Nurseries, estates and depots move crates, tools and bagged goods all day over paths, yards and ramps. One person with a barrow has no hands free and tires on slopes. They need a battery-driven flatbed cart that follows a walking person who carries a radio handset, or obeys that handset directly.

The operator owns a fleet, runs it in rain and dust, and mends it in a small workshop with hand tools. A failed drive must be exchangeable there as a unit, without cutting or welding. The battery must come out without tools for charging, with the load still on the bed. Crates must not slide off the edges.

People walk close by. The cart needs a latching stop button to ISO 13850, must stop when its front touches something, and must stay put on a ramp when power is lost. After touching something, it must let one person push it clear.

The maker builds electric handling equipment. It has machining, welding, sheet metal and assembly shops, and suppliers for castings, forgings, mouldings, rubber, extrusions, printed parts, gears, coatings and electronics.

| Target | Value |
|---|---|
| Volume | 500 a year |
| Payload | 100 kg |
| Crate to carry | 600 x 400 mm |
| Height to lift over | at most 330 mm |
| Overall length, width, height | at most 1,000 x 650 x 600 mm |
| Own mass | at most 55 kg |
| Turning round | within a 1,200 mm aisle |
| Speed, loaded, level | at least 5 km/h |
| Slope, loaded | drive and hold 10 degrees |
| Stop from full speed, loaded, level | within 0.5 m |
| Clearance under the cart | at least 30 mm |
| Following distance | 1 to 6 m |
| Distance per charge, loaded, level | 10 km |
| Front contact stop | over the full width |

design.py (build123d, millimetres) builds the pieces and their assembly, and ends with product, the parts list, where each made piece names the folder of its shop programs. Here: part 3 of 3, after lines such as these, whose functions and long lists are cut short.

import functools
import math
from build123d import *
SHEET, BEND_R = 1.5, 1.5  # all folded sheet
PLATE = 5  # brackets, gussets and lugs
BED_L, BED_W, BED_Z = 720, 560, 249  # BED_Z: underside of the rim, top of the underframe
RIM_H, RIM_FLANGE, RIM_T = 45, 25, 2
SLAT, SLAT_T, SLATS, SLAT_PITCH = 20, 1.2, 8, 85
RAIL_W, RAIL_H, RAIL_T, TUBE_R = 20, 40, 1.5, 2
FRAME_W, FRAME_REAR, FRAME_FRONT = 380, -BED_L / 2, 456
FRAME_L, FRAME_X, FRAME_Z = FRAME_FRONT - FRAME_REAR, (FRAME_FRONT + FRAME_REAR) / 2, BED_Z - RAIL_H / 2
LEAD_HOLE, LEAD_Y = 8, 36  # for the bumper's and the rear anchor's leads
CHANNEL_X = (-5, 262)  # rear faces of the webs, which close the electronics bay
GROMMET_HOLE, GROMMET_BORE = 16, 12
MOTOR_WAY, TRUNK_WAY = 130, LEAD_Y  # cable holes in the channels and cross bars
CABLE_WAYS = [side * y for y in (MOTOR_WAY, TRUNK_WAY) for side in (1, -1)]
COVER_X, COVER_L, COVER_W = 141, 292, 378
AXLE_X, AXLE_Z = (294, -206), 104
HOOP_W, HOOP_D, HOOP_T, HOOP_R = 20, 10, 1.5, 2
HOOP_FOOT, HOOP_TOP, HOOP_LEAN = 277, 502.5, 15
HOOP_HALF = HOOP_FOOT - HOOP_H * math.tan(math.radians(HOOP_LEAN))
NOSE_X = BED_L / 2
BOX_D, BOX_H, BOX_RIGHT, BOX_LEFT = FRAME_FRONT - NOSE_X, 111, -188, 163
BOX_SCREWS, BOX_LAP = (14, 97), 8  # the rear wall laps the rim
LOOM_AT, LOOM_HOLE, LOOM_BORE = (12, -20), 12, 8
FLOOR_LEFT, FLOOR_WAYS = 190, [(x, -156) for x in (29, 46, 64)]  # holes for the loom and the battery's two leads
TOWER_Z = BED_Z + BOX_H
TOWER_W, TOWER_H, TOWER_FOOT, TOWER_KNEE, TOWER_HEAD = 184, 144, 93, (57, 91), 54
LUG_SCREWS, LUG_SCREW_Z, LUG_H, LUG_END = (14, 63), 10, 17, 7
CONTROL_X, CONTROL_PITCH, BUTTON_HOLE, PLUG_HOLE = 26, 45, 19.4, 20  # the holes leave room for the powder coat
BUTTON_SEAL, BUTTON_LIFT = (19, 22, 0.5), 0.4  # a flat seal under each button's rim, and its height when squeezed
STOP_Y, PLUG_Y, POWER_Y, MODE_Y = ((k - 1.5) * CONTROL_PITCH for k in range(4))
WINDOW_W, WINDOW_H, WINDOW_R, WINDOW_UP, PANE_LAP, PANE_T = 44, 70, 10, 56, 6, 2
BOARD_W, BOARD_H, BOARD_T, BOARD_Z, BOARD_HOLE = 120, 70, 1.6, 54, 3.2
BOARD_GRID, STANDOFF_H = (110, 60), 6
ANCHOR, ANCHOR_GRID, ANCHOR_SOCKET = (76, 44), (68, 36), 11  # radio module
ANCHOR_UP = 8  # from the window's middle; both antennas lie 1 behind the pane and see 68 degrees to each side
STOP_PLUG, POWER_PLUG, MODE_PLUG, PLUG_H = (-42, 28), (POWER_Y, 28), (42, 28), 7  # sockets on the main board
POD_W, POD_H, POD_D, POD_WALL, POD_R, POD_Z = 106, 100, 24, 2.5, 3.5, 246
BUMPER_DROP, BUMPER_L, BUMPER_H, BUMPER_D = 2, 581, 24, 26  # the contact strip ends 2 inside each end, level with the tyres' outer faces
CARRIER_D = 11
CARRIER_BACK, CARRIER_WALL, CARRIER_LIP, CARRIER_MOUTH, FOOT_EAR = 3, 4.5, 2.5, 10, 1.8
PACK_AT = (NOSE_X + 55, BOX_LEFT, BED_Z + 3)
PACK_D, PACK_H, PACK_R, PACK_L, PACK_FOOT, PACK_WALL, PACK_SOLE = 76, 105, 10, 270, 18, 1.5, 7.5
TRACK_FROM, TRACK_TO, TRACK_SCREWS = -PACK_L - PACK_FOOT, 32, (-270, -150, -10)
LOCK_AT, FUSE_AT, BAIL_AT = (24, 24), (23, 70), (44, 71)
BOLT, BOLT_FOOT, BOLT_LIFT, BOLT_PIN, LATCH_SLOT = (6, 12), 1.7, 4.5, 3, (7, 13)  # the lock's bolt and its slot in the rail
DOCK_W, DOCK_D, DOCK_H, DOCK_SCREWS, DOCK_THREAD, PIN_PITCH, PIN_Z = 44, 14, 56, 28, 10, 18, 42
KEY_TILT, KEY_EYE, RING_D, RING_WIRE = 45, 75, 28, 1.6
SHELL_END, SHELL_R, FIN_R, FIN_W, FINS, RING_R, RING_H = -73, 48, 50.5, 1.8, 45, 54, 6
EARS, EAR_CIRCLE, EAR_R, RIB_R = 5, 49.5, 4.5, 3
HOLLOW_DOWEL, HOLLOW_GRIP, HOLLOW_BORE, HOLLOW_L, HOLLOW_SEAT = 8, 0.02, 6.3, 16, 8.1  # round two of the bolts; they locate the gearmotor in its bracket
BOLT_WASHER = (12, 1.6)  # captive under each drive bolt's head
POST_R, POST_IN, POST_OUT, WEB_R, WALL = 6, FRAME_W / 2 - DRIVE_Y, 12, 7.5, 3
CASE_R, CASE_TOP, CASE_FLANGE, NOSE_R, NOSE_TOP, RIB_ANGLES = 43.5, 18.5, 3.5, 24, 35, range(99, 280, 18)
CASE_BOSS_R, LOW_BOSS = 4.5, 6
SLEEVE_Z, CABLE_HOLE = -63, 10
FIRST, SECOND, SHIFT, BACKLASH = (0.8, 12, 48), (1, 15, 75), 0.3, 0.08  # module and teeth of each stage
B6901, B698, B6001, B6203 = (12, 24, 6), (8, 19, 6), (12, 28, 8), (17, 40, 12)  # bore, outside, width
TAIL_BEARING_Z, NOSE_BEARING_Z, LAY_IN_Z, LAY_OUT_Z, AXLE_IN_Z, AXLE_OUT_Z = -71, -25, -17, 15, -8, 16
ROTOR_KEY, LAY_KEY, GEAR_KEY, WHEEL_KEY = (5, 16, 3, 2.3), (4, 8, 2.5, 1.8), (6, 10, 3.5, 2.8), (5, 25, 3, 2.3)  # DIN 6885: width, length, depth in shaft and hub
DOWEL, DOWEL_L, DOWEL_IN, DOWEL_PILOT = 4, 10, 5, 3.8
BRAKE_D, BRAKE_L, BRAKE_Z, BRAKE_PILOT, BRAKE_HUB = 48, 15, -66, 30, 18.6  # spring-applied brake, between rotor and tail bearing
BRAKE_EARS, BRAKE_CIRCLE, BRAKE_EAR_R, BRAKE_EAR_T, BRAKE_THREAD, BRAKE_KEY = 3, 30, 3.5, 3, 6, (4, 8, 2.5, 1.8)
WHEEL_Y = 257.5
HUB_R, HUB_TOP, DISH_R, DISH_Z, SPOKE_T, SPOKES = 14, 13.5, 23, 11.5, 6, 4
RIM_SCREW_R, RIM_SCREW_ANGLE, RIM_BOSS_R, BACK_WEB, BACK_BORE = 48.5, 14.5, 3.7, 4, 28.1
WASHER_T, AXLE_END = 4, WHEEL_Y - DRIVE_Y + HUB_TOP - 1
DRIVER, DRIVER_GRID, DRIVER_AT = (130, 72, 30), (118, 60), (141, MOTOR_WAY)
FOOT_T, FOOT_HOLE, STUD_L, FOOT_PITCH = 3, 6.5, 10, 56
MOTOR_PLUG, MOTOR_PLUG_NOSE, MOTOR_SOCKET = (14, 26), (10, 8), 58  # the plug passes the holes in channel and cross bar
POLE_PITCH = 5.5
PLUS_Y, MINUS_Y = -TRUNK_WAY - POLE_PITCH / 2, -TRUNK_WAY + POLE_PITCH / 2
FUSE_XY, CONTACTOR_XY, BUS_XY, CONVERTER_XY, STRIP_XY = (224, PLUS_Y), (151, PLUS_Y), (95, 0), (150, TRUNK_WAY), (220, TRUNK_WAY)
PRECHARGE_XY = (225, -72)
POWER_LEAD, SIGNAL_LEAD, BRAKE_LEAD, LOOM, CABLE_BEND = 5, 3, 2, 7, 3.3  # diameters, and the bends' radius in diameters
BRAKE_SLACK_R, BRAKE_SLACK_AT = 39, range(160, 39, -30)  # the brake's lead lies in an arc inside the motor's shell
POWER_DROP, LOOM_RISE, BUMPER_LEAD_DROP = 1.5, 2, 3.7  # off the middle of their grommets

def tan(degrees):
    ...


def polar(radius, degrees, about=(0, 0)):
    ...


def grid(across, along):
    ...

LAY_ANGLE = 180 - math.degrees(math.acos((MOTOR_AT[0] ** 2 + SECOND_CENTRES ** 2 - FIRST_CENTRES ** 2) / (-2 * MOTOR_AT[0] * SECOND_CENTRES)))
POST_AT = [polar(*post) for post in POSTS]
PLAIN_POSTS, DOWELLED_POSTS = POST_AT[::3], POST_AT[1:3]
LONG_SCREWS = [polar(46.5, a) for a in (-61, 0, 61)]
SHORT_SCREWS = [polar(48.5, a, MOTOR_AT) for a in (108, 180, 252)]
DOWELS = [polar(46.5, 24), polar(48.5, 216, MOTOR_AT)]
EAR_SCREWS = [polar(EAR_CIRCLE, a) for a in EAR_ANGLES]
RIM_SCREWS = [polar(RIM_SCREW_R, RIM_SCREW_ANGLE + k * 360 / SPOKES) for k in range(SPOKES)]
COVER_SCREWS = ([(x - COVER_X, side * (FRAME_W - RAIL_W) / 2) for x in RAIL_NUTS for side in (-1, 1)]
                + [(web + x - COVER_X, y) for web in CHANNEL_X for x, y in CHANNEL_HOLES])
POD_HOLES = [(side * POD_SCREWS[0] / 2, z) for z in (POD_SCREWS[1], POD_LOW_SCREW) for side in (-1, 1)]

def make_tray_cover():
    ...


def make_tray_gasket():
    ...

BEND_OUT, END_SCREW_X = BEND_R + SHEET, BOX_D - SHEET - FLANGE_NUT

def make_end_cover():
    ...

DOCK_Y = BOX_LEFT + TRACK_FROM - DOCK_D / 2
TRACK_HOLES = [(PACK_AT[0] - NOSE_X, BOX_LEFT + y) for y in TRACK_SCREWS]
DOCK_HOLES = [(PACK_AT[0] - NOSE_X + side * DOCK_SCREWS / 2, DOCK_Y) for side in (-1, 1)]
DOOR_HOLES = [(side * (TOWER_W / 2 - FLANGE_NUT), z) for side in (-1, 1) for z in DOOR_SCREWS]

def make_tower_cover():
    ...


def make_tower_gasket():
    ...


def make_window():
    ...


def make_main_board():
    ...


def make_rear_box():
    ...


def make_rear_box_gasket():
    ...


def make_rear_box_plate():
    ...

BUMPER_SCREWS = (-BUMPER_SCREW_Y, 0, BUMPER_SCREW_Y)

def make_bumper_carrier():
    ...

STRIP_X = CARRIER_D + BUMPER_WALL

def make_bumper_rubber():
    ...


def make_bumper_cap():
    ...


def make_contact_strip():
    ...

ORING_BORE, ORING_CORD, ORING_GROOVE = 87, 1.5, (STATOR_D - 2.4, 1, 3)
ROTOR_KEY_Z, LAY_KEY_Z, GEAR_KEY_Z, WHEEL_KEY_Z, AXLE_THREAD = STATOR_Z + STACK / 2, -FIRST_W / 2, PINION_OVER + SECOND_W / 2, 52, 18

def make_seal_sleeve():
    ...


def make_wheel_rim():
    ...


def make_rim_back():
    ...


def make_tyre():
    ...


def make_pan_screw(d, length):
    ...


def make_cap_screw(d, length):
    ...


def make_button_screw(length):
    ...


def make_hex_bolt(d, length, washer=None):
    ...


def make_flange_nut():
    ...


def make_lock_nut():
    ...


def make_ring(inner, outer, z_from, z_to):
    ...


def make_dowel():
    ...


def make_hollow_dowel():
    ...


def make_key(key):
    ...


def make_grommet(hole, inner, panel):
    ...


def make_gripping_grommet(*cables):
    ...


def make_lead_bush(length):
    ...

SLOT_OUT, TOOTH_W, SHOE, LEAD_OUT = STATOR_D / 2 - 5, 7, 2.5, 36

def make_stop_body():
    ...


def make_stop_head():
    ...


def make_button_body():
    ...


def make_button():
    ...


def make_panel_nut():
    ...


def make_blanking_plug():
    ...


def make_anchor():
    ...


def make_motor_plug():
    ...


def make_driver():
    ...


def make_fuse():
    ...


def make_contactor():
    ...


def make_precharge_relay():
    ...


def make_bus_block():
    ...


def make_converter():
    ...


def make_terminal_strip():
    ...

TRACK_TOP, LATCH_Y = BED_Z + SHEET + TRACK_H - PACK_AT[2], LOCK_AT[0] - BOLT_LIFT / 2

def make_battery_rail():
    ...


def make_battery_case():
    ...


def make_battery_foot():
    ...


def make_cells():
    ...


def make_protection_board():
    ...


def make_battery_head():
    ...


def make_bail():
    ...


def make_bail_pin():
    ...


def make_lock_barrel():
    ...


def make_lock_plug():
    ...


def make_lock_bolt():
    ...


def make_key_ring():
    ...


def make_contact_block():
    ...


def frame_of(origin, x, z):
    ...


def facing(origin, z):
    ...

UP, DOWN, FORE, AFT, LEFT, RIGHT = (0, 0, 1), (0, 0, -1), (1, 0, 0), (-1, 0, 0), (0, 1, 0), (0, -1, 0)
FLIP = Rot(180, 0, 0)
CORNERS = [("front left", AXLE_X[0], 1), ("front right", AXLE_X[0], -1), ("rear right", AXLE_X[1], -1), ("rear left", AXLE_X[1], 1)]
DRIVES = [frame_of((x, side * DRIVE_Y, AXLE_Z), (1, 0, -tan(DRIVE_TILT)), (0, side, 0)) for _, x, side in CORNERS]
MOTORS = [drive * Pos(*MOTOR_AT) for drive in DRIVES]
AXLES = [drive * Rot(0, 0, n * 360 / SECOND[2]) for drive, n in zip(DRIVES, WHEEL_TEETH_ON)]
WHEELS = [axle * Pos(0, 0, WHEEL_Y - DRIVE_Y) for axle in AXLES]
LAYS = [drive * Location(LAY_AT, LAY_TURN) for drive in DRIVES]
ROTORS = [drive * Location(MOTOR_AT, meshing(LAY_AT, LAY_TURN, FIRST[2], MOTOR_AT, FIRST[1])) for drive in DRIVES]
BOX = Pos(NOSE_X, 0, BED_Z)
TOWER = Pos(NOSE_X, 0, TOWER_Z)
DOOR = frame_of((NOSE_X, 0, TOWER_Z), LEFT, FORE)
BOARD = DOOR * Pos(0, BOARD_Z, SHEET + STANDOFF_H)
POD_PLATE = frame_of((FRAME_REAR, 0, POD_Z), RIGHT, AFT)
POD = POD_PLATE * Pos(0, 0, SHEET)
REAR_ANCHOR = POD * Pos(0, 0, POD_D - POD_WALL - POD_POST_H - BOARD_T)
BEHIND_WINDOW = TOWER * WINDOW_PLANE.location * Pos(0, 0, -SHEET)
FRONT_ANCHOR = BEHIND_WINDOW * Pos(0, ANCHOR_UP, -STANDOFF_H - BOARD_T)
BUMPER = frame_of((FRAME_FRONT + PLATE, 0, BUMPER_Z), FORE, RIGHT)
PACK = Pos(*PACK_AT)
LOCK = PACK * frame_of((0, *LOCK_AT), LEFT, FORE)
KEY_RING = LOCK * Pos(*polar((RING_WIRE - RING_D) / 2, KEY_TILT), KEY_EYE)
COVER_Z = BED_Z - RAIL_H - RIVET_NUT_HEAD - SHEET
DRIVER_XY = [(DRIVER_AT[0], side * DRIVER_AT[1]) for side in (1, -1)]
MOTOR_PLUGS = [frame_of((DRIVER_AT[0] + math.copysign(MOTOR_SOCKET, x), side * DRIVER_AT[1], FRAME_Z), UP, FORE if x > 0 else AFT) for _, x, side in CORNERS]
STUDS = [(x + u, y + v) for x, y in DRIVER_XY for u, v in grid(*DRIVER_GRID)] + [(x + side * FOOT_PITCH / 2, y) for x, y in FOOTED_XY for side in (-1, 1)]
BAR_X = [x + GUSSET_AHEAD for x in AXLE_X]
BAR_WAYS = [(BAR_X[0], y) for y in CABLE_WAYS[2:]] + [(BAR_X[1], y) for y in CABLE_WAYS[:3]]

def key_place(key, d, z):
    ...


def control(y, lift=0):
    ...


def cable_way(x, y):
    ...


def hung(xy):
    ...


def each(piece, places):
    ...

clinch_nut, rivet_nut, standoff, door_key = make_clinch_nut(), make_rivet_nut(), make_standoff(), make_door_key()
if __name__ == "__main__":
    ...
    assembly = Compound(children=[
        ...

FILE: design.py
        *each(make_dowel(), [drive * Pos(*p, -DOWEL_IN) for drive in DRIVES for p in DOWELS]),  # Dowel
        *each(make_hollow_dowel(), [drive * Pos(*p) for drive in DRIVES for p in DOWELLED_POSTS]),  # Hollow dowel
        *each(make_cap_screw(4, 25), [drive * Pos(*p, CASE_TOP) for drive in DRIVES for p in LONG_SCREWS]),  # Long case screw
        *each(make_cap_screw(4, 12), [drive * Pos(*p, LOW_BOSS) for drive in DRIVES for p in SHORT_SCREWS]),  # Short case screw
        *each(make_pan_screw(3, 10), [motor * Pos(*p, SHELL_END - WALL) * FLIP for motor in MOTORS for p in EAR_SCREWS]),  # End cap screw
        *each(make_hex_bolt(6, 40, BOLT_WASHER), [drive * Pos(*p, POST_IN - PLATE - BOLT_WASHER[1]) * FLIP for drive in DRIVES for p in POST_AT]),  # Drive bolt
        *each(make_lock_nut(), [drive * Pos(*p, POST_OUT) for drive in DRIVES for p in POST_AT]),  # Drive nut

        *each(make_seal_sleeve(), [axle * Pos(0, 0, AXLE_OUT_Z + B6203[2]) for axle in AXLES]),  # Seal sleeve
        *each(make_key(WHEEL_KEY), [axle * key_place(WHEEL_KEY, B6203[0], WHEEL_KEY_Z) for axle in AXLES]),  # Wheel key
        *each(make_wheel_rim(), WHEELS),  # Wheel rim
        *each(make_rim_back(), WHEELS),  # Rim back
        *each(make_tyre(), WHEELS),  # Tyre
        *each(make_cap_screw(4, 20), [wheel * Pos(*p, -BACK_WEB) * FLIP for wheel in WHEELS for p in RIM_SCREWS]),  # Rim screw
        *each(make_ring(8.4, 23, 0, WASHER_T), [wheel * Pos(0, 0, HUB_TOP) for wheel in WHEELS]),  # Wheel washer
        *each(make_hex_bolt(8, 20), [wheel * Pos(0, 0, HUB_TOP + WASHER_T) for wheel in WHEELS]),  # Wheel bolt

        *each(make_driver(), [hung(xy) * Rot(0, 0, turn) for xy, turn in zip(DRIVER_XY, (0, 180))]),  # Motor driver
        *each(make_motor_plug(), MOTOR_PLUGS),  # Motor plug
        hung(FUSE_XY) * make_fuse(),  # Fuse-1
        hung(PRECHARGE_XY) * make_precharge_relay(),  # Precharge relay-1
        hung(CONTACTOR_XY) * make_contactor(),  # Contactor-1
        hung(BUS_XY) * make_bus_block(),  # Bus block-1
        hung(CONVERTER_XY) * make_converter(),  # Converter-1
        hung(STRIP_XY) * make_terminal_strip(),  # Terminal strip-1
        *each(make_flange_nut(), [hung(xy) * Pos(0, 0, FOOT_T) for xy in STUDS]),  # Stud nut
        *each(make_grommet(GROMMET_HOLE, GROMMET_BORE, PLATE), [cable_way(x - PLATE / 2, y) for x, y in BAR_WAYS]),  # Bar grommet
        *each(make_gripping_grommet((LOOM, 0, 0)), [cable_way(x, y) for x in CHANNEL_X for y in CABLE_WAYS[:2]]),  # Motor grommet
        cable_way(CHANNEL_X[1], -TRUNK_WAY) * make_gripping_grommet(*[(POWER_LEAD, side * POLE_PITCH / 2, -POWER_DROP) for side in (-1, 1)]),  # Battery grommet-1
        cable_way(CHANNEL_X[1], TRUNK_WAY) * make_gripping_grommet((LOOM, 0, LOOM_RISE), (SIGNAL_LEAD, 0, -BUMPER_LEAD_DROP)),  # Loom grommet-1
        cable_way(CHANNEL_X[0], TRUNK_WAY) * make_gripping_grommet((SIGNAL_LEAD, 0, 0)),  # Lead grommet-1
        cable_way(CHANNEL_X[0], -TRUNK_WAY) * make_gripping_grommet(),  # Blind grommet-1
        *each(make_grommet(LOOM_HOLE, LOOM_BORE, SHEET), [BOX * Pos(*LOOM_AT, BOX_H)] + [BOX * Pos(*p, SHEET) for p in FLOOR_WAYS]),  # Small grommet
        facing((FRAME_FRONT - RAIL_W, LEAD_Y, FRAME_Z), AFT) * make_lead_bush(RAIL_W + PLATE + CARRIER_BACK),  # Bumper lead bush-1
        facing((FRAME_REAR + RAIL_W, LEAD_Y, FRAME_Z), FORE) * make_lead_bush(RAIL_W + SHEET),  # Rear lead bush-1
        Pos(COVER_X, 0, COVER_Z) * make_tray_cover(),  # Tray cover-1
        Pos(COVER_X, 0, COVER_Z + SHEET) * make_tray_gasket(),  # Tray gasket-1
        *each(make_pan_screw(4, 12), [Pos(COVER_X + x, y, COVER_Z) * FLIP for x, y in COVER_SCREWS]),  # Tray screw

        PACK * make_battery_rail(),  # Battery rail-1
        Pos(PACK_AT[0], DOCK_Y, BED_Z + SHEET) * make_contact_block(),  # Contact block-1
        *each(make_pan_screw(4, 6), [BOX * Pos(*p) * FLIP for p in TRACK_HOLES]),  # Rail screw
        *each(make_pan_screw(4, 10), [BOX * Pos(*p) * FLIP for p in DOCK_HOLES]),  # Contact block screw
        BOX * frame_of((0, BOX_RIGHT, 0), FORE, RIGHT) * make_end_cover(),  # End cover-1
        *each(make_pan_screw(4, 6), [BOX * facing((END_SCREW_X, BOX_RIGHT - SHEET, z), RIGHT) for z in BOX_SCREWS]
              + [TOWER * facing((x, TOWER_W / 2, LUG_SCREW_Z), LEFT) for x in LUG_SCREWS]),  # Cover screw
        PACK * make_battery_case(),  # Battery case-1
        PACK * make_battery_foot(),  # Battery foot-1
        PACK * make_cells(),  # Cell block-1
        PACK * make_protection_board(),  # Protection board-1
        PACK * make_battery_head(),  # Battery head-1
        PACK * make_bail(),  # Battery handle-1
        PACK * facing((0, *BAIL_AT), FORE) * make_bail_pin(),  # Handle pin-1
        LOCK * make_lock_barrel(),  # Lock barrel-1
        LOCK * make_lock_plug(),  # Lock plug-1
        PACK * make_lock_bolt(),  # Lock bolt-1
        *each(door_key, [LOCK * Location((0, 0, KEY_EYE), KEY_TILT), KEY_RING * Pos(0, (RING_WIRE - RING_D) / 2, 0) * Rot(-104, 0, 0) * Rot(0, 0, -40)]),  # Key
        KEY_RING * make_key_ring(),  # Key ring-1

        BEHIND_WINDOW * Pos(0, 0, -PANE_T) * make_window(),  # Window-1

        control(STOP_Y, BUTTON_LIFT) * make_stop_body(),  # Stop button body-1
        control(STOP_Y, BUTTON_LIFT) * make_stop_head(),  # Stop button head-1
        control(PLUG_Y) * make_blanking_plug(),  # Blanking plug-1
        control(POWER_Y, BUTTON_LIFT) * make_button_body(),  # Power button body-1
        control(POWER_Y, BUTTON_LIFT) * make_button(),  # Power button cap-1
        control(MODE_Y, BUTTON_LIFT) * make_button_body(),  # Mode button body-1
        control(MODE_Y, BUTTON_LIFT) * make_button(),  # Mode button cap-1
        *each(make_ring(*BUTTON_SEAL[:2], 0, BUTTON_SEAL[2]), [control(y) for y in (STOP_Y, POWER_Y, MODE_Y)]),  # Button seal
        *each(make_panel_nut(), [control(y) for y in (STOP_Y, POWER_Y, MODE_Y)]),  # Panel nut
        DOOR * make_tower_cover(),  # Tower cover-1
        DOOR * Pos(0, 0, SHEET) * make_tower_gasket(),  # Tower gasket-1
        *each(make_pan_screw(4, 12), [DOOR * Pos(y, z) * FLIP for y, z in DOOR_HOLES]),  # Tower screw
        *each(standoff, [DOOR * Pos(y, BOARD_Z + z, SHEET) for y, z in grid(*BOARD_GRID)]),  # Standoff
        *each(standoff, [BEHIND_WINDOW * Pos(y, ANCHOR_UP + up) * FLIP for y, up in grid(*ANCHOR_GRID)]),  # Standoff
        BOARD * make_main_board(),  # Main board-1
        *each(make_anchor(), [FRONT_ANCHOR, REAR_ANCHOR]),  # Radio anchor
        *each(make_pan_screw(3, 6), [BOARD * Pos(*p, BOARD_T) for p in grid(*BOARD_GRID)] + [FRONT_ANCHOR * Pos(*p) * FLIP for p in grid(*ANCHOR_GRID)]),  # Board screw

        POD * make_rear_box(),  # Rear box-1
        POD_PLATE * make_rear_box_plate(),  # Rear box plate-1
        POD * make_rear_box_gasket(),  # Rear box gasket-1
        *each(make_pan_screw(2.9, 9.5), [REAR_ANCHOR * Pos(*p) * FLIP for p in grid(*ANCHOR_GRID)]),  # Anchor screw
        *each(make_pan_screw(3.5, 13), [POD_PLATE * Pos(*p, -RIM_T if p[1] > 0 else 0) * FLIP for p in POD_HOLES]),  # Rear box screw

        BUMPER * make_bumper_carrier(),  # Bumper carrier-1
        *each(make_button_screw(8), [BUMPER * facing((CARRIER_BACK, 0, -y), FORE) for y in BUMPER_SCREWS]),  # Bumper screw
        BUMPER * make_bumper_rubber(),  # Bumper rubber-1
        BUMPER * make_contact_strip(),  # Contact strip-1
        *each(make_bumper_cap(), [BUMPER * turn * Pos(0, 0, BUMPER_L / 2) for turn in (Rot(0, 0, 0), FLIP)]),  # Bumper cap
    ])

    def made(folder, material, finish, **more):
        return {"folder": folder, "material": material, "finish": finish, **more}

    def bought(name, finish, material=None, grams=None, **more):
        return {"bought": name, "finish": finish, **({"material": material, "grams": grams} if material else {}), **more}

    def thread(male, d, pitch, start, end):
        return {"male": male, "d": d, "pitch": pitch, "from": list(start), "to": list(end)}

    def named(piece, *numbers):
        return [f"{piece}-{n}" for n in numbers]

    def run(piece, first, count):
        return named(piece, *range(first, first + count))

    def share(piece, n, count):
        """The copies that belong to drive n."""
        return run(piece, (n - 1) * count + 1, count)

    def put(copies, way=None, travel=40, **more):
        return {"put": [copies] if isinstance(copies, str) else copies, **({"from": list(way), "travel": travel} if way else {}), **more}

    def group(name, *steps):
        return {"group": name, "steps": list(steps)}

    def spot(place, *point):
        return [round(v, 2) for v in (place * Pos(*point)).position]

    def way(place, *direction):
        return [round(v, 4) for v in (place * Pos(*direction)).position - place.position]

    def bearing(name, n):
        return [f"{name} bearing outer-{n}", f"{name} bearing inner-{n}"]

    BLACK, CAST, STEEL, ZINC, DARK = "#34363a paint", "aluminium", "bright steel", "zinc steel", "blackened steel"
    S235, DC01, A380, GEAR_STEEL = "mild steel S235", "steel DC01", "aluminium A380", "case-hardening steel 16MnCr5"
    MOTOR = "frameless brushless motor 90 x 20, 36 V, 200 W, 3000 rpm, 0.64 N m, Hall sensors"
    BRAKE = "slim spring-applied brake 48 x 15, 0.62 N m, 12 bore, 24 V, 16 W to open and 1.4 W to stay open"
    BATTERY = "slide-in lithium-ion bicycle battery 36 V 15 Ah, 40 A, with protection board, thermistor, key switch, lock and handle"
    STOP = "emergency stop button 19 mm, 33 mm head, twist release, 2 NC, 5 A, IP65"
    POWER, MODE = (f"panel push button 19 mm, {action}, flush, 5 A, lit 12 V, IP65" for action in ("latching", "momentary"))
    BARREL = [thread(True, 19, 1, (0, 0, 0), (0, 0, -14))]

    pieces = {
        **{name: made(name.lower().replace(" ", "_"), S235, BLACK) for name in (
            "Side rail", "End rail", "Side rim", "Front rim", "Rear rim", "Slat", "Hoop leg", "Hoop bar", "Narrow lug", "Wide lug")},
        **{name: made(name.lower().replace(" ", "_"), "structural steel S355", BLACK) for name in ("Drive bracket", "Gusset", "Cross bar")},
        **{name: made(name.lower().replace(" ", "_"), DC01, BLACK) for name in (
            "Cross channel", "Tray", "Tray cover", "Battery floor", "Battery housing", "Housing lug", "End cover", "Tower lug", "Tower left side", "Tower right side", "Tower front", "Tower sill", "Tower cover", "Rear box plate")},
        **{name: made(name.lower().replace(" ", "_"), "foam", "black rubber") for name in ("Tray gasket", "Tower gasket", "Rear box gasket")},
        **{name: made(name.lower().replace(" ", "_"), A380, CAST) for name in ("Motor housing", "Gear cover", "End cap", "Wheel rim")},
        **{name: made(name.lower().replace(" ", "_"), GEAR_STEEL, STEEL) for name in ("Rotor shaft", "Countershaft", "Stage gear", "Axle gear")},
        "Rim back": made("rim_back", A380, "black paint"),
        "Axle": made("axle", "alloy steel 42CrMo4", DARK),
        "Seal sleeve": made("seal_sleeve", "steel C45", STEEL),
        "Case gasket": made("case_gasket", "rubber NBR", "black rubber"),  # the gears run in grease, which is left undrawn
        "Battery rail": made("battery_rail", "aluminium 6063-T6", CAST),
        "Window": made("window", "acrylic", "#14161c plastic"),
        "Main board": made("main_board", "FR4", "green"),
        "Rear box": made("rear_box", "ASA", "#34363a plastic"),
        "Bumper carrier": made("bumper_carrier", "aluminium 6061-T6", BLACK),
        "Bumper rubber": made("bumper_rubber", "rubber EPDM", "black rubber"),
        "Bumper cap": made("bumper_cap", "rubber EPDM", "black rubber"),

        "Stator": bought(MOTOR, "steel", "laminated silicon steel", 440),
        "Windings": bought(MOTOR, "copper", "copper", 400),
        "Hall board": bought(MOTOR, "green", "glass-epoxy board", 5),
        "Rotor": bought(MOTOR, "nickel", "steel with neodymium magnets", 255),
        "Brake body": bought(BRAKE, ZINC, "steel with a copper coil", 125),
        "Brake disc": bought(BRAKE, DARK, "steel hub with a friction disc", 24),
        **{f"{name} bearing {half}": bought(f"BEARING {size}", STEEL) for name, size in (("Rotor", 6901), ("Countershaft", 698), ("Axle tail", 6001), ("Axle main", 6203)) for half in ("outer", "inner")},
        **{f"{name} key": bought(f"parallel key DIN6885 A {key[0]} x {key[0]} x {key[1]}, steel C45", STEEL, "steel C45", round(key[0] ** 2 * key[1] * 0.007, 1))
           for name, key in (("Rotor", ROTOR_KEY), ("Brake", BRAKE_KEY), ("Stage", LAY_KEY), ("Gear", GEAR_KEY), ("Wheel", WHEEL_KEY))},
        "O-ring": bought(f"ORING {ORING_BORE}x{ORING_CORD}", "black rubber"),
        "Wave washer": bought("wave spring washer 17 x 23.6 x 0.25, 1.8 free, 30 N", DARK, "spring steel", 0.4, flexible=True),  # drawn flat, at its fitted height
        "Lip seal": bought("rotary shaft seal 22 x 35 x 7, type A, nbr", "black rubber", "rubber", 9),
        "Cable sleeve": bought("rubber cable sleeve for a 10 mm hole, 7 mm cable", "black rubber", "rubber", 0.7, flexible=True),
        "Tyre": bought("solid rubber tyre 208 x 62 for a 112 split rim, 80 kg", "black rubber", "rubber", 1400),
        "Dowel": bought(f"ISO2338 {DOWEL}x{DOWEL_L}", STEEL),
        "Hollow dowel": bought(f"hollow dowel {HOLLOW_DOWEL} p6 x {HOLLOW_L}, {HOLLOW_BORE} bore, hardened and ground steel", STEEL, "steel", 2.3),
        "Brake screw": bought("ISO7045 M3x8", ZINC),
        "Long case screw": bought("ISO4762 M4x25", ZINC),
        "Short case screw": bought("ISO4762 M4x12", ZINC),
        "End cap screw": bought("ISO7045 M3x10", ZINC),
        "Drive bolt": bought("hexagon bolt M6 x 40 with captive washer 12 x 1.6, class 8.8, blackened", DARK, "steel, class 8.8", 12, threads=[thread(True, 6, 1, (0, 0, -6), (0, 0, -40))]),
        "Drive nut": bought("ISO7040 M6", DARK),
        "Rim screw": bought("ISO4762 M4x20", DARK),
        "Wheel washer": bought("thick washer DIN 6340, 8.4 x 23 x 4, hardened, zinc plated", ZINC, ZINC, 11.3),
        "Wheel bolt": bought("ISO4017 M8x20", DARK),
        "Weld stud": bought("weld stud M4 x 10, ISO 13918 PT, steel 4.8, copper plated", "copper plated steel", S235, 0.9, threads=[thread(True, 4, 0.7, (0, 0, 2), (0, 0, STUD_L))]),
        "Stud nut": bought("serrated flange nut M4, class 8, zinc plated", ZINC, "steel, class 8", 1.46, threads=[thread(False, 4, 0.7, (0, 0, 0), (0, 0, 4.6))]),
        "Clinch nut": bought("CLINCH M4", ZINC),
        "Rivet nut": bought("blind rivet nut M4 x 11 with a 9 x 1 head, steel", ZINC, ZINC, 1.4, threads=[thread(False, 4, 0.7, (0, 0, -5.5), (0, 0, -10))]),
        "Tray screw": bought("ISO7045 M4x12", DARK),
        "Tower screw": bought("ISO7045 M4x12", DARK),
        "Rail screw": bought("ISO7045 M4x6", DARK),
        "Contact block screw": bought("ISO7045 M4x10", DARK),
        "Cover screw": bought("ISO7045 M4x6", DARK),
        "Board screw": bought("ISO7045 M3x6", ZINC),
        "Anchor screw": bought("TAPPING 2.9x9.5", ZINC),
        "Rear box screw": bought("TAPPING 3.5x13", DARK),
        "Bumper screw": bought("ISO7380 M4x8", ZINC),
        "Standoff": bought("tapped weld stud M3, 5 x 6, ISO 13918 IT, steel 4.8, copper plated", "copper plated steel", S235, 0.7, threads=[thread(False, 3, 0.5, (0, 0, STANDOFF_H), (0, 0, 0.8))]),
        "Bar grommet": bought("rubber grommet 16 x 12 for 5 mm plate, slit", "black rubber", "rubber", 1.7, flexible=True),
        **{f"{name} grommet": bought(f"rubber sealing grommet 16 for 1.5 mm sheet, {holds}", "black rubber", "rubber", 1.4, flexible=True) for name, holds in (
            ("Motor", "slit, for a 7 mm cable"), ("Battery", "slit, for two 5 mm leads"), ("Loom", "slit, for a 7 and a 3 mm cable"), ("Lead", "slit, for a 3 mm cable"), ("Blind", "closed"))},
        "Small grommet": bought("rubber grommet for a 12 mm hole, 12 x 8, 1.5 mm panel", "black rubber", "rubber", 0.9, flexible=True),
        **{f"{name} lead bush": bought(f"rubber cable bush for an 8 mm hole, 4 mm bore, cut to {length:g}", "black rubber", "rubber", 1.3, flexible=True)
           for name, length in (("Bumper", RAIL_W + PLATE + CARRIER_BACK), ("Rear", RAIL_W + SHEET))},
        "Motor driver": bought("dual brushless motor driver 36 V, 2 x 8 A rated, 2 x 20 A peak, supply current limit 18 A, Hall inputs, two brake outputs 24 V 1 A, CAN, 12 V logic supply, "
                               "enable input that cuts gate drive and brake outputs when open", "black paint", "aluminium", 340),
        "Motor plug": bought("round keyed motor plug 14 mm, push fit, 3 x 20 A and 7 x 2 A, moulded onto its cable", "black plastic", "PA6", 7),
        "Fuse": bought("fuse holder 80 A with slow bolt-down fuse 40 A 58 V", "black plastic", "PA6", 35),
        "Precharge relay": bought("potted precharge relay 5 A 48 V with resistor 47 ohm 10 W, coil 12 V 0.4 W", "black plastic", "PBT", 22),
        "Contactor": bought("DC power relay 80 A 48 V, coil 12 V 2 W", "black plastic", "PBT", 60),
        "Bus block": bought("two-pole bus block 80 A 48 V, four M5 studs", "black plastic", "PA6", 70),
        "Converter": bought("potted step-down converter 20-60 V to 12 V 3 A, with input fuse 2 A and remote on/off input, 0.2 mA when off", "aluminium", "aluminium", 70),
        "Terminal strip": bought("terminal strip 12-way 5 A on a fixing foot", "grey plastic", "PA6", 35),
        "Radio anchor": bought("ultra-wideband radio anchor module 5 V 0.8 W, range and bearing, UART", "blue", "glass-epoxy board", 16),
        "Contact strip": bought("pressure-sensitive contact strip 12 x 3, normally open, 24 V 100 mA, with 8.2 kOhm end resistor", "black rubber", "rubber", 37),
        "Contact block": bought("battery contact block, two coned pins 6 mm, 70 A 48 V", "black plastic", "PA6-GF30", 45,
                                threads=[thread(False, 4, 0.7, (side * DOCK_SCREWS / 2, 0, 0), (side * DOCK_SCREWS / 2, 0, DOCK_THREAD)) for side in (-1, 1)]),
        "Battery case": bought(BATTERY, "#c9a227 paint", "aluminium", 640),
        "Battery foot": bought(BATTERY, "black plastic", "ABS", 90),
        "Cell block": bought(BATTERY, "#3f7fbf plastic", "lithium-ion cells", 2900),
        "Protection board": bought(BATTERY, "green", "glass-epoxy board", 60),
        "Battery head": bought(BATTERY, "#26282b plastic", "ABS", 170),
        "Battery handle": bought(BATTERY, "#26282b plastic", "ABS", 30),
        "Handle pin": bought(BATTERY, "nickel", "steel", 12),
        "Lock barrel": bought(BATTERY, "chrome", "zinc", 45),
        "Lock plug": bought(BATTERY, "chrome", "zinc", 32),
        "Lock bolt": bought(BATTERY, "nickel", "steel", 11),
        "Key": bought("key for the battery's lock", "#4a4c50 plastic", "brass with a plastic bow", 7),
        "Key ring": bought("split key ring 28", "nickel", "spring steel, nickel plated", 1.3),
        "Stop button body": bought(STOP, "stainless steel", "stainless steel 304", 34, threads=BARREL),
        "Stop button head": bought(STOP, "#c8202c paint", "aluminium", 16),
        "Power button body": bought(POWER, "stainless steel", "stainless steel 304", 21.6, threads=BARREL),
        "Power button cap": bought(POWER, "stainless steel", "stainless steel 304", 3.6),
        "Mode button body": bought(MODE, "stainless steel", "stainless steel 304", 21.6, threads=BARREL),
        "Mode button cap": bought(MODE, "stainless steel", "stainless steel 304", 3.6),
        "Panel nut": bought("panel nut M19 x 1, 22 across flats", "nickel", "nickel brass", 4.2, threads=[thread(False, 19, 1, (0, 0, -SHEET), (0, 0, -SHEET - 3))]),
        "Button seal": bought("flat seal 19 x 22 x 0.5, epdm", "black rubber", "rubber", 0.06),
        "Blanking plug": bought("rubber blanking plug 20 mm, domed head 24, for 1.5 mm sheet", "black rubber", "rubber", 1.2, flexible=True),
    }

    # The frame is MIG welded, the sheet work TIG welded, and the studs are shot on. The channels' ends are welded all round
    #   and ground flush under the bay's gasket; the other seams of bay and tower are stitched and closed with seam sealer under the coat.
    #   Beads and sealer are left undrawn
    welds = [
        *[(rail, end) for rail in run("Side rail", 1, 2) for end in run("End rail", 1, 2) + run("Cross channel", 1, 2) + run("Cross bar", 1, 2) + ["Tray-1", "Front rim-1", "Rear rim-1", "Battery floor-1"]],
        *[(rim, end) for rim in run("Side rim", 1, 2) for end in ["Front rim-1", "Rear rim-1"] + run("Slat", 1, SLATS)],
        *[pair for n, (_, x, side) in enumerate(CORNERS, 1) for pair in (
            (f"Drive bracket-{n}", f"Side rail-{2 if side > 0 else 1}"), (f"Gusset-{n}", f"Drive bracket-{n}"), (f"Gusset-{n}", f"Cross bar-{1 if x > 0 else 2}"))],
        *[("Tray-1", other) for other in run("Weld stud", 1, len(STUDS)) + run("Slat", 1, SLATS) + run("Cross channel", 1, 2)],
        *[(leg, other) for leg in run("Hoop leg", 1, 2) for other in ("Front rim-1", "Hoop bar-1")],
        *[(other, "End rail-1") for other in ["Narrow lug-1", *run("Wide lug", 1, 2), "Battery floor-1", "Battery housing-1"]], ("Battery floor-1", "Cross bar-1"),
        *[("Battery housing-1", other) for other in ("Front rim-1", "Battery floor-1", "Housing lug-1", "Tower lug-1", "Tower right side-1", "Tower left side-1", "Tower front-1", "Tower sill-1")],
        *[(side, other) for side in ("Tower left side-1", "Tower right side-1") for other in ("Tower front-1", "Hoop bar-1", *run("Tower sill", 1, 2))],
        ("Hoop bar-1", "Tower front-1"), ("Hoop bar-1", "Tower sill-2"),
    ]
    BAY_GROMMETS = [run("Motor grommet", 1, 2) + ["Lead grommet-1", "Blind grommet-1"], run("Motor grommet", 3, 2) + ["Battery grommet-1", "Loom grommet-1"]]
    NUT_SEATS = ["Housing lug-1"] * 2 + ["Tower lug-1"] * 2
    RIVET_SEATS = run("Side rail", 1, 2) * 3 + ["Cross channel-1"] * 3 + ["Cross channel-2"] * 3 + ["Tower right side-1"] * 2 + ["Tower left side-1"] * 2
    # Every machine screw without a lock nut goes in with medium thread locker, for which there is no join
    joins = [
        *[[a, b, "weld"] for a, b in welds],
        *[[f"Clinch nut-{n}", sheet, "press"] for n, sheet in enumerate(NUT_SEATS, 1)],
        *[[f"Rivet nut-{n}", wall, "crimp"] for n, wall in enumerate(RIVET_SEATS, 1)],
        *[[f"Standoff-{n}", sheet, "weld"] for n, sheet in enumerate(["Tower cover-1"] * 4 + ["Tower front-1"] * 4, 1)],
        ["Tray gasket-1", "Tray cover-1", "glue"], ["Tower gasket-1", "Tower cover-1", "glue"], ["Rear box gasket-1", "Rear box plate-1", "glue"],
        ["Window-1", "Tower front-1", "glue"], ["Blanking plug-1", "Tower front-1", "snap"], ["Bumper rubber-1", "Bumper carrier-1", "snap"],
        ["Contact strip-1", "Bumper rubber-1", "glue"],  # at its ends, once it is drawn in; the rubber's give onto it has no joint
        ["Protection board-1", "Cell block-1", "glue"],  # taped on
        *[[grommet, f"Cross channel-{n}", "press"] for n, grommets in enumerate(BAY_GROMMETS, 1) for grommet in grommets],
        ["Bumper lead bush-1", "End rail-1", "press"], ["Rear lead bush-1", "End rail-2", "press"],
        *[[cap, "Bumper carrier-1", "glue"] for cap in run("Bumper cap", 1, 2)],
        ["Key ring-1", "Key-1", "linked"], ["Key-2", "Key ring-1", "linked"],
    ]
    bodies = {
        "frame": [],
        "battery": ["Battery case-1", "Battery foot-1", "Cell block-1", "Protection board-1", "Battery head-1", "Handle pin-1", "Lock barrel-1"],
        "handle": ["Battery handle-1"],
        "lock": ["Lock plug-1"], "bolt": ["Lock bolt-1"],
        "keys": ["Key-1", "Key-2", "Key ring-1"],
        "stop head": ["Stop button head-1"], "power cap": ["Power button cap-1"], "mode cap": ["Mode button cap-1"],
    }
    joints = [
        {"name": "battery", "type": "slide", "on": "frame", "moves": "battery", "at": list(PACK_AT), "axis": LEFT, "range": [0, TRACK_TO - TRACK_FROM + 5], "comes_out": True, "after": {"lock": 90}},
        {"name": "lock", "type": "hinge", "on": "battery", "moves": "lock", "at": spot(LOCK, 0, 0, 0), "axis": AFT, "range": [0, 90], "holds_by": ["Lock plug-1", "Lock barrel-1"]},
        {"name": "bolt", "type": "slide", "on": "battery", "moves": "bolt", "at": spot(PACK, 0, LATCH_Y, PACK_SOLE), "axis": UP, "range": [0, BOLT_LIFT]},
        {"name": "keys", "type": "slide", "on": "lock", "moves": "keys", "at": spot(LOCK, 0, 0, KEY_EYE), "axis": FORE, "range": [0, 30], "loose": True},
        {"name": "handle", "type": "hinge", "on": "battery", "moves": "handle", "at": spot(PACK, 0, *BAIL_AT), "axis": FORE, "range": [0, 80], "slack": True},
        # All three buttons are sprung inside: the stop latches until it is twisted, power until it is pressed again, and mode springs back
        {"name": "stop", "type": "slide", "on": "frame", "moves": "stop head", "at": spot(control(STOP_Y, BUTTON_LIFT), 0, 0, 13), "axis": DOWN, "range": [0, 4], "holds_by": ["Stop button head-1", "Stop button body-1"]},
        *[{"name": name.lower(), "type": "slide", "on": "frame", "moves": f"{name.lower()} cap", "at": spot(control(y, BUTTON_LIFT), 0, 0, 2), "axis": DOWN, "range": [0, 2.5],
           "holds_by": [f"{name} button cap-1", f"{name} button body-1"]} for name, y in (("Power", POWER_Y), ("Mode", MODE_Y))],
    ]
    couples, drives, drive_steps, plug_steps, wheel_steps = [], [], [], [], []
    for n, ((corner, x, side), drive, axle, lay, rotor) in enumerate(zip(CORNERS, DRIVES, AXLES, LAYS, ROTORS), 1):
        housing, cover, cap, dowels = f"Motor housing-{n}", f"Gear cover-{n}", f"End cap-{n}", share("Dowel", n, 2) + share("Hollow dowel", n, 2)
        tail, nose, lay_in, lay_out, axle_in, axle_out = bearing("Rotor", n), bearing("Rotor", n + 4), bearing("Countershaft", n), bearing("Countershaft", n + 4), bearing("Axle tail", n), bearing("Axle main", n)
        wheel, counter, spinner = f"{corner} wheel", f"{corner} countershaft", f"{corner} rotor"
        bodies[wheel] = [f"{piece}-{n}" for piece in ("Axle", "Axle gear", "Gear key", "Seal sleeve", "Wheel key", "Wheel rim", "Rim back", "Tyre", "Wheel washer", "Wheel bolt")] + share("Rim screw", n, 4) + [axle_in[1], axle_out[1]]
        bodies[counter] = [f"Countershaft-{n}", f"Stage gear-{n}", f"Stage key-{n}", lay_in[1], lay_out[1]]
        bodies[spinner] = [f"Rotor shaft-{n}", f"Rotor-{n}", f"Rotor key-{n}", f"Brake disc-{n}", f"Brake key-{n}", tail[1], nose[1]]
        joints += [{"name": name, "type": "hinge", "on": "frame", "moves": name, "at": spot(place, 0, 0, 0), "axis": LEFT} for name, place in ((wheel, axle), (counter, lay), (spinner, rotor))]
        couples += [{"follows": counter, "drive": wheel, "ratio": -SECOND[2] / SECOND[1], "between": [f"Countershaft-{n}", f"Axle gear-{n}"]},
                    {"follows": spinner, "drive": counter, "ratio": -FIRST[2] / FIRST[1], "between": [f"Rotor shaft-{n}", f"Stage gear-{n}"]}]
        drives.append({"joint": wheel, "by": [f"Stator-{n}", f"Rotor-{n}"], "rated": 12, "peak": 28, "speed": 900, "brake": True})  # 0.64 and 1.5 N m through 20:1
        joins += [[a, b, "press"] for a, b in (
            (tail[1], f"Rotor shaft-{n}"), (nose[1], f"Rotor shaft-{n}"), (lay_in[1], f"Countershaft-{n}"), (lay_out[1], f"Countershaft-{n}"), (axle_in[1], f"Axle-{n}"), (axle_out[1], f"Axle-{n}"),
            (f"Stage gear-{n}", f"Countershaft-{n}"), (f"Axle gear-{n}", f"Axle-{n}"), (f"Lip seal-{n}", cover), (f"Tyre-{n}", f"Rim back-{n}"), *[(dowel, housing) for dowel in dowels],
            (f"Motor plug-{n}", f"Motor driver-{1 if side > 0 else 2}"))]
        joins += [[f"Stator-{n}", housing, "glue"], [f"Rotor-{n}", f"Rotor shaft-{n}", "glue"]]
        out, inward = (0, side, 0), (0, -side, 0)
        drive_steps += [
            group(f"cap {n}", put(cap), put(f"O-ring-{n}", out, 15), put(f"Wave washer-{n}", out, 15)),
            group(f"rotor {n}", put(f"Rotor shaft-{n}"), put(f"Rotor key-{n}", way(rotor, *FORE), 10), put(f"Rotor-{n}", inward, 50), put(nose, out, 30), put(f"Brake key-{n}", way(rotor, *FORE), 10),
                  put([f"Brake body-{n}", f"Brake disc-{n}"], inward, 30), put(tail, inward, 15), put(f"@cap {n}", inward, 20), put(share("Brake screw", n, BRAKE_EARS), out, 75)),
            group(f"countershaft {n}", put(f"Countershaft-{n}"), put(f"Stage key-{n}", way(lay, *FORE), 10), put(f"Stage gear-{n}", inward, 25), put(lay_in, inward, 15), put(lay_out, out, 15)),
            group(f"axle {n}", put(f"Axle-{n}"), put(f"Gear key-{n}", way(axle, *FORE), 10), put(f"Axle gear-{n}", inward, 30), put(axle_in, inward, 15), put(axle_out, out, 65)),
            group(f"gears {n}", put(f"@axle {n}"), put(f"@countershaft {n}", way(drive, *polar(1, LAY_ANGLE), 0), 15)),  # meshed aside, with all four bearings on
            group(f"cover {n}", put(cover), put(f"Lip seal-{n}", inward, 45)),
            group(f"gearmotor {n}", put(housing), put(dowels, out, 20), put([f"Stator-{n}", f"Windings-{n}", f"Hall board-{n}"], inward, 60), put(f"Cable sleeve-{n}", way(drive, *FORE), 15),
                  put(f"@rotor {n}", inward, 80), put(share("End cap screw", n, EARS), inward, 20), put(f"@gears {n}", out, 40),
                  put(f"Case gasket-{n}", out, 80), put(f"@cover {n}", out, 80), put(share("Long case screw", n, 3) + share("Short case screw", n, 3), out, 30)),
            put(f"@gearmotor {n}", path=[[0, side * 4, 0], [round(90 * v, 1) for v in way(drive, *AFT)], [0, 0, -200]]),
            put(share("Drive bolt", n, 4), inward, 45), put(share("Drive nut", n, 4), out, 20)]
        plug_steps.append(put(f"Motor plug-{n}", path=[[100 if x > 0 else -250, 0, 0], [0, -side * 30, 0], [0, 0, -200]]))
        wheel_steps += [
            group(f"wheel {n}", put(f"Rim back-{n}"), put(f"Tyre-{n}", out, 70), put(f"Wheel rim-{n}", out, 60), put(share("Rim screw", n, 4), inward, 55)),
            put(f"Seal sleeve-{n}", out, 55), put(f"Wheel key-{n}", way(axle, *FORE), 10), put(f"@wheel {n}", out, 70), put(f"Wheel washer-{n}", out, 25), put(f"Wheel bolt-{n}", out, 30)]

    INTO_TOWER = way(BEHIND_WINDOW, *DOWN)
    order = [
        put("Side rail-1"), put(run("Cross channel", 1, 2) + run("Cross bar", 1, 2), LEFT), put("Side rail-2", LEFT), put("End rail-1", FORE), put("End rail-2", AFT),
        put(["Narrow lug-1", *run("Wide lug", 1, 2)], FORE), put(run("Drive bracket", 1, 4), DOWN), put(run("Gusset", 1, 4), DOWN, 180),
        group("tray", put("Tray-1"), put(run("Weld stud", 1, len(STUDS)), DOWN, 20)), put("@tray", UP),
        group("bed", put("Front rim-1"), put(run("Side rim", 1, 2), AFT), put("Rear rim-1", AFT), put(run("Slat", 1, SLATS), UP, 60)), put("@bed", UP),
        put("Battery floor-1", UP, 60),
        group("housing lug", put("Housing lug-1"), put(run("Clinch nut", 1, 2), LEFT, 25)), group("housing", put("Battery housing-1"), put("@housing lug", RIGHT, 25)),
        group("lug", put("Tower lug-1"), put(run("Clinch nut", 3, 2), RIGHT, 25)),
        put("@housing", UP, 60), put("@lug", UP),
        group("hoop", put("Hoop bar-1"), put(run("Hoop leg", 1, 2), DOWN)), put("@hoop", UP, 60),
        put("Tower right side-1", RIGHT, 30), put("Tower left side-1", LEFT, 30), put(run("Cover screw", 3, 2), LEFT, 20), put(run("Tower sill", 1, 2), AFT, 20),
        group("tower front", put("Tower front-1"), put(run("Standoff", 5, 4), INTO_TOWER, 15)), put("@tower front", (1, 0, 1)),
        put(run("Rivet nut", 1, len(COVER_SCREWS)), DOWN, 20), put(run("Rivet nut", len(COVER_SCREWS) + 1, 4), AFT, 20),
        *drive_steps,
        put([*run("Motor driver", 1, 2), "Fuse-1", "Precharge relay-1", "Contactor-1", "Bus block-1", "Converter-1", "Terminal strip-1"], DOWN, 50), put(run("Stud nut", 1, len(STUDS)), DOWN),
        # The motors' plugs go through the bare holes, and the slit grommets follow round their cables
        *plug_steps, put(run("Bar grommet", 1, len(BAR_WAYS)) + BAY_GROMMETS[0] + BAY_GROMMETS[1], AFT, 15),
        put("Bumper lead bush-1", AFT, 30), put("Rear lead bush-1", FORE, 30), put("Small grommet-1", UP, 15), put(run("Small grommet", 2, 3), DOWN, 15),
        # The battery goes in on its rail and lines it up; the key lifts the bolt, which is only pushed aside here
        group("battery", put(bodies["battery"] + bodies["handle"] + bodies["lock"] + bodies["bolt"]), put("Battery rail-1", RIGHT, 340, aside={"Lock bolt-1": [0, 0, BOLT_LIFT]})),
        put("Contact block-1", LEFT, 340), put("@battery", LEFT, 340), put(run("Rail screw", 1, 3) + run("Contact block screw", 1, 2), DOWN, 50),
        put("End cover-1", RIGHT, 20), put(run("Cover screw", 1, 2), RIGHT, 20),
        group("tray cover", put("Tray cover-1"), put("Tray gasket-1", UP, 15)), put("@tray cover", path=[[0, 0, -20], [-100, 0, 0], [0, 0, -200]]), put(run("Tray screw", 1, len(COVER_SCREWS)), DOWN, 20),
        *wheel_steps,
        put("Window-1", AFT, 100), put("Blanking plug-1", UP, 20), put(run("Button seal", 1, 3), UP, 15),
        *[put([f"{name} button body-1", f"{name} button {part}-1"], UP, 45) for name, part in (("Stop", "head"), ("Power", "cap"), ("Mode", "cap"))],
        *[put(f"Panel nut-{n}", path=[[0, 0, -45], [0, -y, 0], [-80, 0, 0]]) for n, y in enumerate((STOP_Y, POWER_Y, MODE_Y), 1)],
        put("Radio anchor-1", AFT, 100), put(run("Board screw", 5, 4), INTO_TOWER, 15),
        group("tower cover", put("Tower cover-1"), put(run("Standoff", 1, 4), FORE, 15), put("Tower gasket-1", FORE, 15), put("Main board-1", FORE), put(run("Board screw", 1, 4), FORE, 15)),
        put("@tower cover", AFT, 60), put(run("Tower screw", 1, 4), AFT, 20),
        group("rear plate", put("Rear box plate-1"), put("Rear box gasket-1", AFT, 15)),
        group("rear box", put("Rear box-1"), put("Radio anchor-2", FORE), put(run("Anchor screw", 1, 4), FORE, 25), put("@rear plate", FORE), put(run("Rear box screw", 3, 2), FORE, 20)),
        put("@rear box", AFT), put(run("Rear box screw", 1, 2), FORE, 20),
        put("Bumper carrier-1", FORE), put(run("Bumper screw", 1, 3), FORE, 20),
        group("bumper edge", put("Bumper rubber-1"), put("Contact strip-1", LEFT, BUMPER_L + 10)), put("@bumper edge", FORE), put("Bumper cap-1", RIGHT), put("Bumper cap-2", LEFT),
        group("keys", put(run("Key", 1, 2)), put("Key ring-1", in_place="threaded")), put("@keys", FORE),
    ]

    def cable(d, colour, *corners):
        """Straight runs from corner to corner, with a round bend at each."""
        points = [Vector(*corner) for corner in corners]
        ways = [(b - a).normalized() for a, b in zip(points, points[1:])]
        through = [(points[0], ways[0])]
        for point, before, after in zip(points[1:], ways, ways[1:]):
            radius, half = CABLE_BEND * d, before.get_angle(after) / 2
            back, bulge = radius * tan(half), radius / math.cos(math.radians(half)) - radius
            middle = [(point + (after - before).normalized() * bulge, (before + after).normalized())] if half > 20 else []
            through += [(point - before * back, before), *middle, (point + after * back, after)]
        through.append((points[-1], ways[-1]))
        return {"d": d, "finish": f"{colour} rubber", "through": [["frame", [round(v, 2) for v in p], [round(v, 4) for v in w]] for p, w in through]}

    def under(xy, x, y, depth):
        """A point on a unit that hangs under the tray."""
        return xy[0] + x, xy[1] + y, BED_Z - depth

    def motor_cable(motor, plug):
        elbow, end = spot(motor, 81, 0, SLEEVE_Z), spot(plug, 0, 0, MOTOR_PLUG[1])
        return cable(LOOM, "black", spot(motor, LEAD_OUT, 0, SLEEVE_Z), elbow, (elbow[0] - 2, *end[1:]), end)

    def brake_lead(motor):
        """From the coil to the terminals of the motor's cable, with slack round the brake, so that it can be joined before the rotor goes in."""
        slack = [polar(BRAKE_SLACK_R, angle) for angle in BRAKE_SLACK_AT]
        return cable(BRAKE_LEAD, "blue", *[spot(motor, *p, SLEEVE_Z + 1) for p in (polar(BRAKE_D / 2, BRAKE_SLACK_AT[0]), *slack, (LEAD_OUT - 3, 6))])

    def battery_lead(colour, hole, y, *rest):
        x, across, pin_z = NOSE_X + hole[0], hole[1], PACK_AT[2] + PIN_Z
        return cable(POWER_LEAD, colour, (x, DOCK_Y - DOCK_D / 2, pin_z), (x, across, pin_z), (x, across, STUD_Z), (x, y, STUD_Z), *rest)

    def button_lead(plug, y, reach):
        """With a loop of slack, so that the tower's cover can be drawn back and its plugs pulled."""
        x, across, z = spot(BOARD, *plug, BOARD_T + PLUG_H)
        rise, low = NOSE_X + CONTROL_X + 0.5, TOWER_Z + 25
        beside = [(rise + 8, across, z), (rise + 8, across, low), (rise, y, low)]
        above = [(rise, y, z), (rise, y - 40, z), (rise + 21, y - 40, z), (rise + 21, y, z + 10), (rise, y, z + 10)]
        return cable(SIGNAL_LEAD, "black", (x, across, z), *(above if y == across else beside), (rise, y, TOWER_Z + TOWER_H + BUTTON_LIFT - reach))

    def anchor_lead():
        """Slack too, for the same reason."""
        (x, y, z), low = spot(BOARD, 0, ANCHOR_SOCKET, BOARD_T + PLUG_H), TOWER_Z + 18
        return cable(SIGNAL_LEAD, "grey", (x, y, z), (x + 10.4, y, z), (x + 10.4, y, low), (x + 34, y, low), *[spot(FRONT_ANCHOR, 0, ANCHOR_SOCKET, back) for back in (-19, -5)])

    STUD_Z, SOCKET_Y, LOOM_Z, LOW_Z = FRAME_Z - POWER_DROP, MOTOR_WAY - DRIVER[1] / 2 - 6, FRAME_Z + LOOM_RISE, FRAME_Z - 9
    LOOM_X, LOOM_Y, DROP_X, DROP_Y = NOSE_X + LOOM_AT[0], LOOM_AT[1], NOSE_X + FLOOR_WAYS[0][0], FLOOR_WAYS[0][1]
    POD_LEAD_X, POD_LEAD_Z = FRAME_REAR - 11, POD_Z + ANCHOR_SOCKET

    # Rails: 36 V (42 V full) from the battery, whose key is the main switch, through the slow 40 A fuse and the contactor to the bus block and both drivers.
    #   Each driver draws 18 A at most, which keeps battery and fuse within their 40 A and gives peak torque up to 0.9 m/s; rated torque at full speed takes 24 A in all.
    #   Contact block, contactor and the 6 mm2 leads bear the 64 A of all four motors at their peak.
    #   12 V, 3 A, from the converter, which is fed ahead of the contactor, over the terminal strip to the drivers' logic and by the loom to the main board (J1).
    #   The power button (J3) switches the converter on and off by its remote input; off, the whole cart draws 0.2 mA.
    #   5 V, 0.5 A, and 3.3 V, 0.1 A, from the main board's regulators, for the two radio anchors, the CAN driver and the controller.
    # Motors: the left driver runs both left motors and the right driver both right ones, 7 A rated and 16 A peak each;
    #   each motor's cable has three phases of 1.5 mm2, five cores for its Hall sensors and two for its brake.
    #   A loaded spin takes about 18 N m a wheel for a few seconds, and 25 on 10 degrees, since a tyre shares its grip between pull and scrub.
    # Brakes: 24 V from the drivers' brake outputs holds them open, so they close whenever battery, fuse, 12 V or enable is lost, and at each halt.
    # Drivers: CAN and enable come from J1 by the loom and the terminal strip to the left driver, and on to the right one.
    # Stop circuit: enable is 12 V through one contact of the stop button (J2) and the bumper relay, whose coil hangs on the button's other contact.
    #   It feeds the drivers, the precharge relay and the contactor's coil. When it opens, both relays drop, the motors run free of current,
    #   and the brakes stop the loaded cart at 3.5 m/s2, in 0.4 m from full speed. The controller reads both contacts.
    #   While the mode button is held, the bumper relay pulls in past a pressed strip, so that the brakes open and the cart comes free of what it has hit.
    #   The controller then gives the motors no current, and keeps the relay open if the button sticks.
    # Precharge: 47 ohm across the contactor charge the drivers with 0.9 A at most. The board switches the contactor's coil to ground once the voltage
    #   that they report over CAN has stopped rising. If it doesn't fall after a stop, the contactor has stuck, and the board keeps the bumper relay open.
    # Sensors: the front anchor is on J5 and the mode button on J4; the rear anchor and the bumper's strip reach J1 by the terminal strip.
    #   The controller reads the strip's end resistor, so that a broken lead stops the cart too. J3 and J4 also feed their buttons' lamps.
    #   A tilt sensor on the main board has the controller limit the speed downhill to 1 m/s.
    # Each line is one cable with all its cores; but for the motors' plugs, the keyed plugs and ring terminals on their ends are left undrawn
    cables = [
        *[motor_cable(motor, plug) for motor, plug in zip(MOTORS, MOTOR_PLUGS)],
        *[brake_lead(motor) for motor in MOTORS],
        battery_lead("red", FLOOR_WAYS[1], PLUS_Y, under(FUSE_XY, 16.5, 0, 21.5)),
        battery_lead("black", FLOOR_WAYS[2], MINUS_Y, (FUSE_XY[0] + 26, MINUS_Y, STUD_Z), (FUSE_XY[0] - 9, 11, STUD_Z), under(BUS_XY, 14.5, 11, 21.5)),
        cable(POWER_LEAD, "red", under(FUSE_XY, -16.5, 0, 21.5), under(FUSE_XY, -29, 0, 21.5), under(CONTACTOR_XY, 26, 0, 28.5), under(CONTACTOR_XY, 12.6, 0, 28.5)),
        cable(POWER_LEAD, "red", under(CONTACTOR_XY, -12.6, 0, 28.5), under(CONTACTOR_XY, -25, 0, 28.5), under(BUS_XY, 13.5, -13, 21.5)),
        *[cable(POWER_LEAD, colour, under(BUS_XY, x, side * 20, 12), under(BUS_XY, x, side * SOCKET_Y, 12)) for side in (-1, 1) for colour, x in (("red", 4), ("black", 11))],
        cable(SIGNAL_LEAD, "red", under(FUSE_XY, 0, -11, 9), (FUSE_XY[0], PRECHARGE_XY[1] + 10, BED_Z - 9)),
        cable(SIGNAL_LEAD, "red", under(PRECHARGE_XY, -15, 0, 13), under(PRECHARGE_XY, -62, 0, 13), (CONTACTOR_XY[0] - 12, PRECHARGE_XY[1], BED_Z - 28.5), under(CONTACTOR_XY, -12, -4.75, 28.5)),

        cable(SIGNAL_LEAD, "grey", under(STRIP_XY, 21, -12, 13), under(STRIP_XY, 32, -12, 13), (STRIP_XY[0] + 32, PRECHARGE_XY[1], BED_Z - 13), under(PRECHARGE_XY, 15, 0, 13)),
        cable(SIGNAL_LEAD, "red", under(FUSE_XY, -14, 11, 6), (FUSE_XY[0] - 14, -5, BED_Z - 6), (CONVERTER_XY[0] + 12, -5, BED_Z - 6), under(CONVERTER_XY, 12, -20, 6)),
        cable(SIGNAL_LEAD, "black", under(BUS_XY, 20, 18, 9), under(CONVERTER_XY, -21, 18 - TRUNK_WAY, 9)),
        *[cable(SIGNAL_LEAD, colour, under(CONVERTER_XY, 21, y, 11), under(STRIP_XY, -21, y, 11)) for colour, y in (("red", -12), ("grey", 6), ("black", 12))],
        cable(SIGNAL_LEAD, "grey", under(STRIP_XY, -14, -18, 12), under(STRIP_XY, -14, -31, 12), (CONTACTOR_XY[0], TRUNK_WAY - 31, BED_Z - 12), under(CONTACTOR_XY, 0, 22, 12)),
        cable(SIGNAL_LEAD, "grey", under(STRIP_XY, -14, 18, 15), under(STRIP_XY, -14, 32, 15), under(STRIP_XY, -36, 32, 15), under(STRIP_XY, -36, SOCKET_Y - TRUNK_WAY, 15)),
        cable(SIGNAL_LEAD, "grey", *[(DRIVER_AT[0] + 34, side * SOCKET_Y, BED_Z - 16.5) for side in (1, -1)]),
        cable(LOOM, "black", (LOOM_X, LOOM_Y, TOWER_Z + BOARD_Z - BOARD_H / 2), (LOOM_X, LOOM_Y, BED_Z + 26), (LOOM_X, LOOM_Y - 55, BED_Z + 26), (LOOM_X, LOOM_Y - 55, TOWER_Z - 29),
              (LOOM_X, DROP_Y + 28, TOWER_Z - 29), (DROP_X, DROP_Y, BED_Z + 48), (DROP_X, DROP_Y, LOW_Z), (DROP_X, -30, LOW_Z), (DROP_X, TRUNK_WAY, LOOM_Z), under(STRIP_XY, 21, 0, BED_Z - LOOM_Z)),
        cable(SIGNAL_LEAD, "black", spot(BUMPER, STRIP_X, BUMPER_DROP, -LEAD_Y), (FRAME_FRONT - 30, LEAD_Y, FRAME_Z), (FRAME_FRONT - 55, LEAD_Y, FRAME_Z - BUMPER_LEAD_DROP),
              under(STRIP_XY, 21, 0, RAIL_H / 2 + BUMPER_LEAD_DROP)),
        cable(SIGNAL_LEAD, "black", under(STRIP_XY, -21, 0, 21), under(STRIP_XY, -30, 0, 21), under(CONVERTER_XY, 26, 0, 28), under(CONVERTER_XY, -30, 0, 28), (CHANNEL_X[0] + 45, LEAD_Y, FRAME_Z),
              (BAR_X[1] - 40, LEAD_Y, FRAME_Z), (BAR_X[1] - 100, MOTOR_WAY, FRAME_Z), (BAR_X[1] - 160, LEAD_Y, FRAME_Z), (POD_LEAD_X, LEAD_Y, FRAME_Z), (POD_LEAD_X, LEAD_Y, POD_LEAD_Z), (POD_LEAD_X, 6, POD_LEAD_Z)),
        button_lead(STOP_PLUG, STOP_Y, 30), button_lead(POWER_PLUG, POWER_Y, 37), button_lead(MODE_PLUG, MODE_Y, 37), anchor_lead(),
    ]

    product = {
        "name": "Person-following flatbed cart",  # without its radio handset and charger
        "yearly": 500,
        "pieces": pieces,
        "bodies": bodies,
        "joins": joins,
        "joints": joints,
        "loops": [{"between": ["bolt", "lock"], "type": "slot", "at": spot(LOCK, 0, -BOLT_LIFT, 0), "axis": FORE, "along": LEFT}],
        "couples": couples,
        "drives": drives,
        "stops": [{"joint": "battery", "at": 0, "between": ["Battery foot-1", "Contact block-1"]}],
        "rolls": {"along": FORE, "wheels": [[f"{corner} wheel", f"Tyre-{n}"] for n, (corner, _, _) in enumerate(CORNERS, 1)]},  # it also turns, by running one side faster
        "tools": [{"on": "Slat-5", "at": [0, 0, BED_Z + RIM_T + SLAT], "payload_kg": 100}],
        "carries": [{"on": run("Slat", 1, SLATS), "newtons": 981}],
        "cables": cables,
        "order": order,
        "show": [{"move": {"power": 2.5}, "seconds": 0.4}, {"move": {"roll": 700}, "seconds": 2.4}, {"move": {"roll": 0}, "seconds": 2.4}, {"move": {"stop": 4}, "seconds": 0.4}],
        "spec": {"size": [880, 593, 530], "grams": 46000, "volts": 36, "watts": 800,
                 "loads": [{"on": "Bumper carrier-1", "newtons": 460, "way": AFT, "at": spot(BUMPER, CARRIER_D, 0, BUMPER_L / 2)},  # the rated push, on the longer overhang
                           {"on": "Hoop bar-1", "newtons": 300, "way": FORE, "at": [NOSE_X, HOOP_HALF - HOOP_W, HOOP_TOP - HOOP_W / 2]},
                           {"joint": drives[0]["joint"], "newton_metres": drives[0]["peak"]},
                           {"on": "Tyre-1", "newtons": 250, "way": LEFT, "at": [AXLE_X[0], WHEEL_Y, 0]}]},
    }
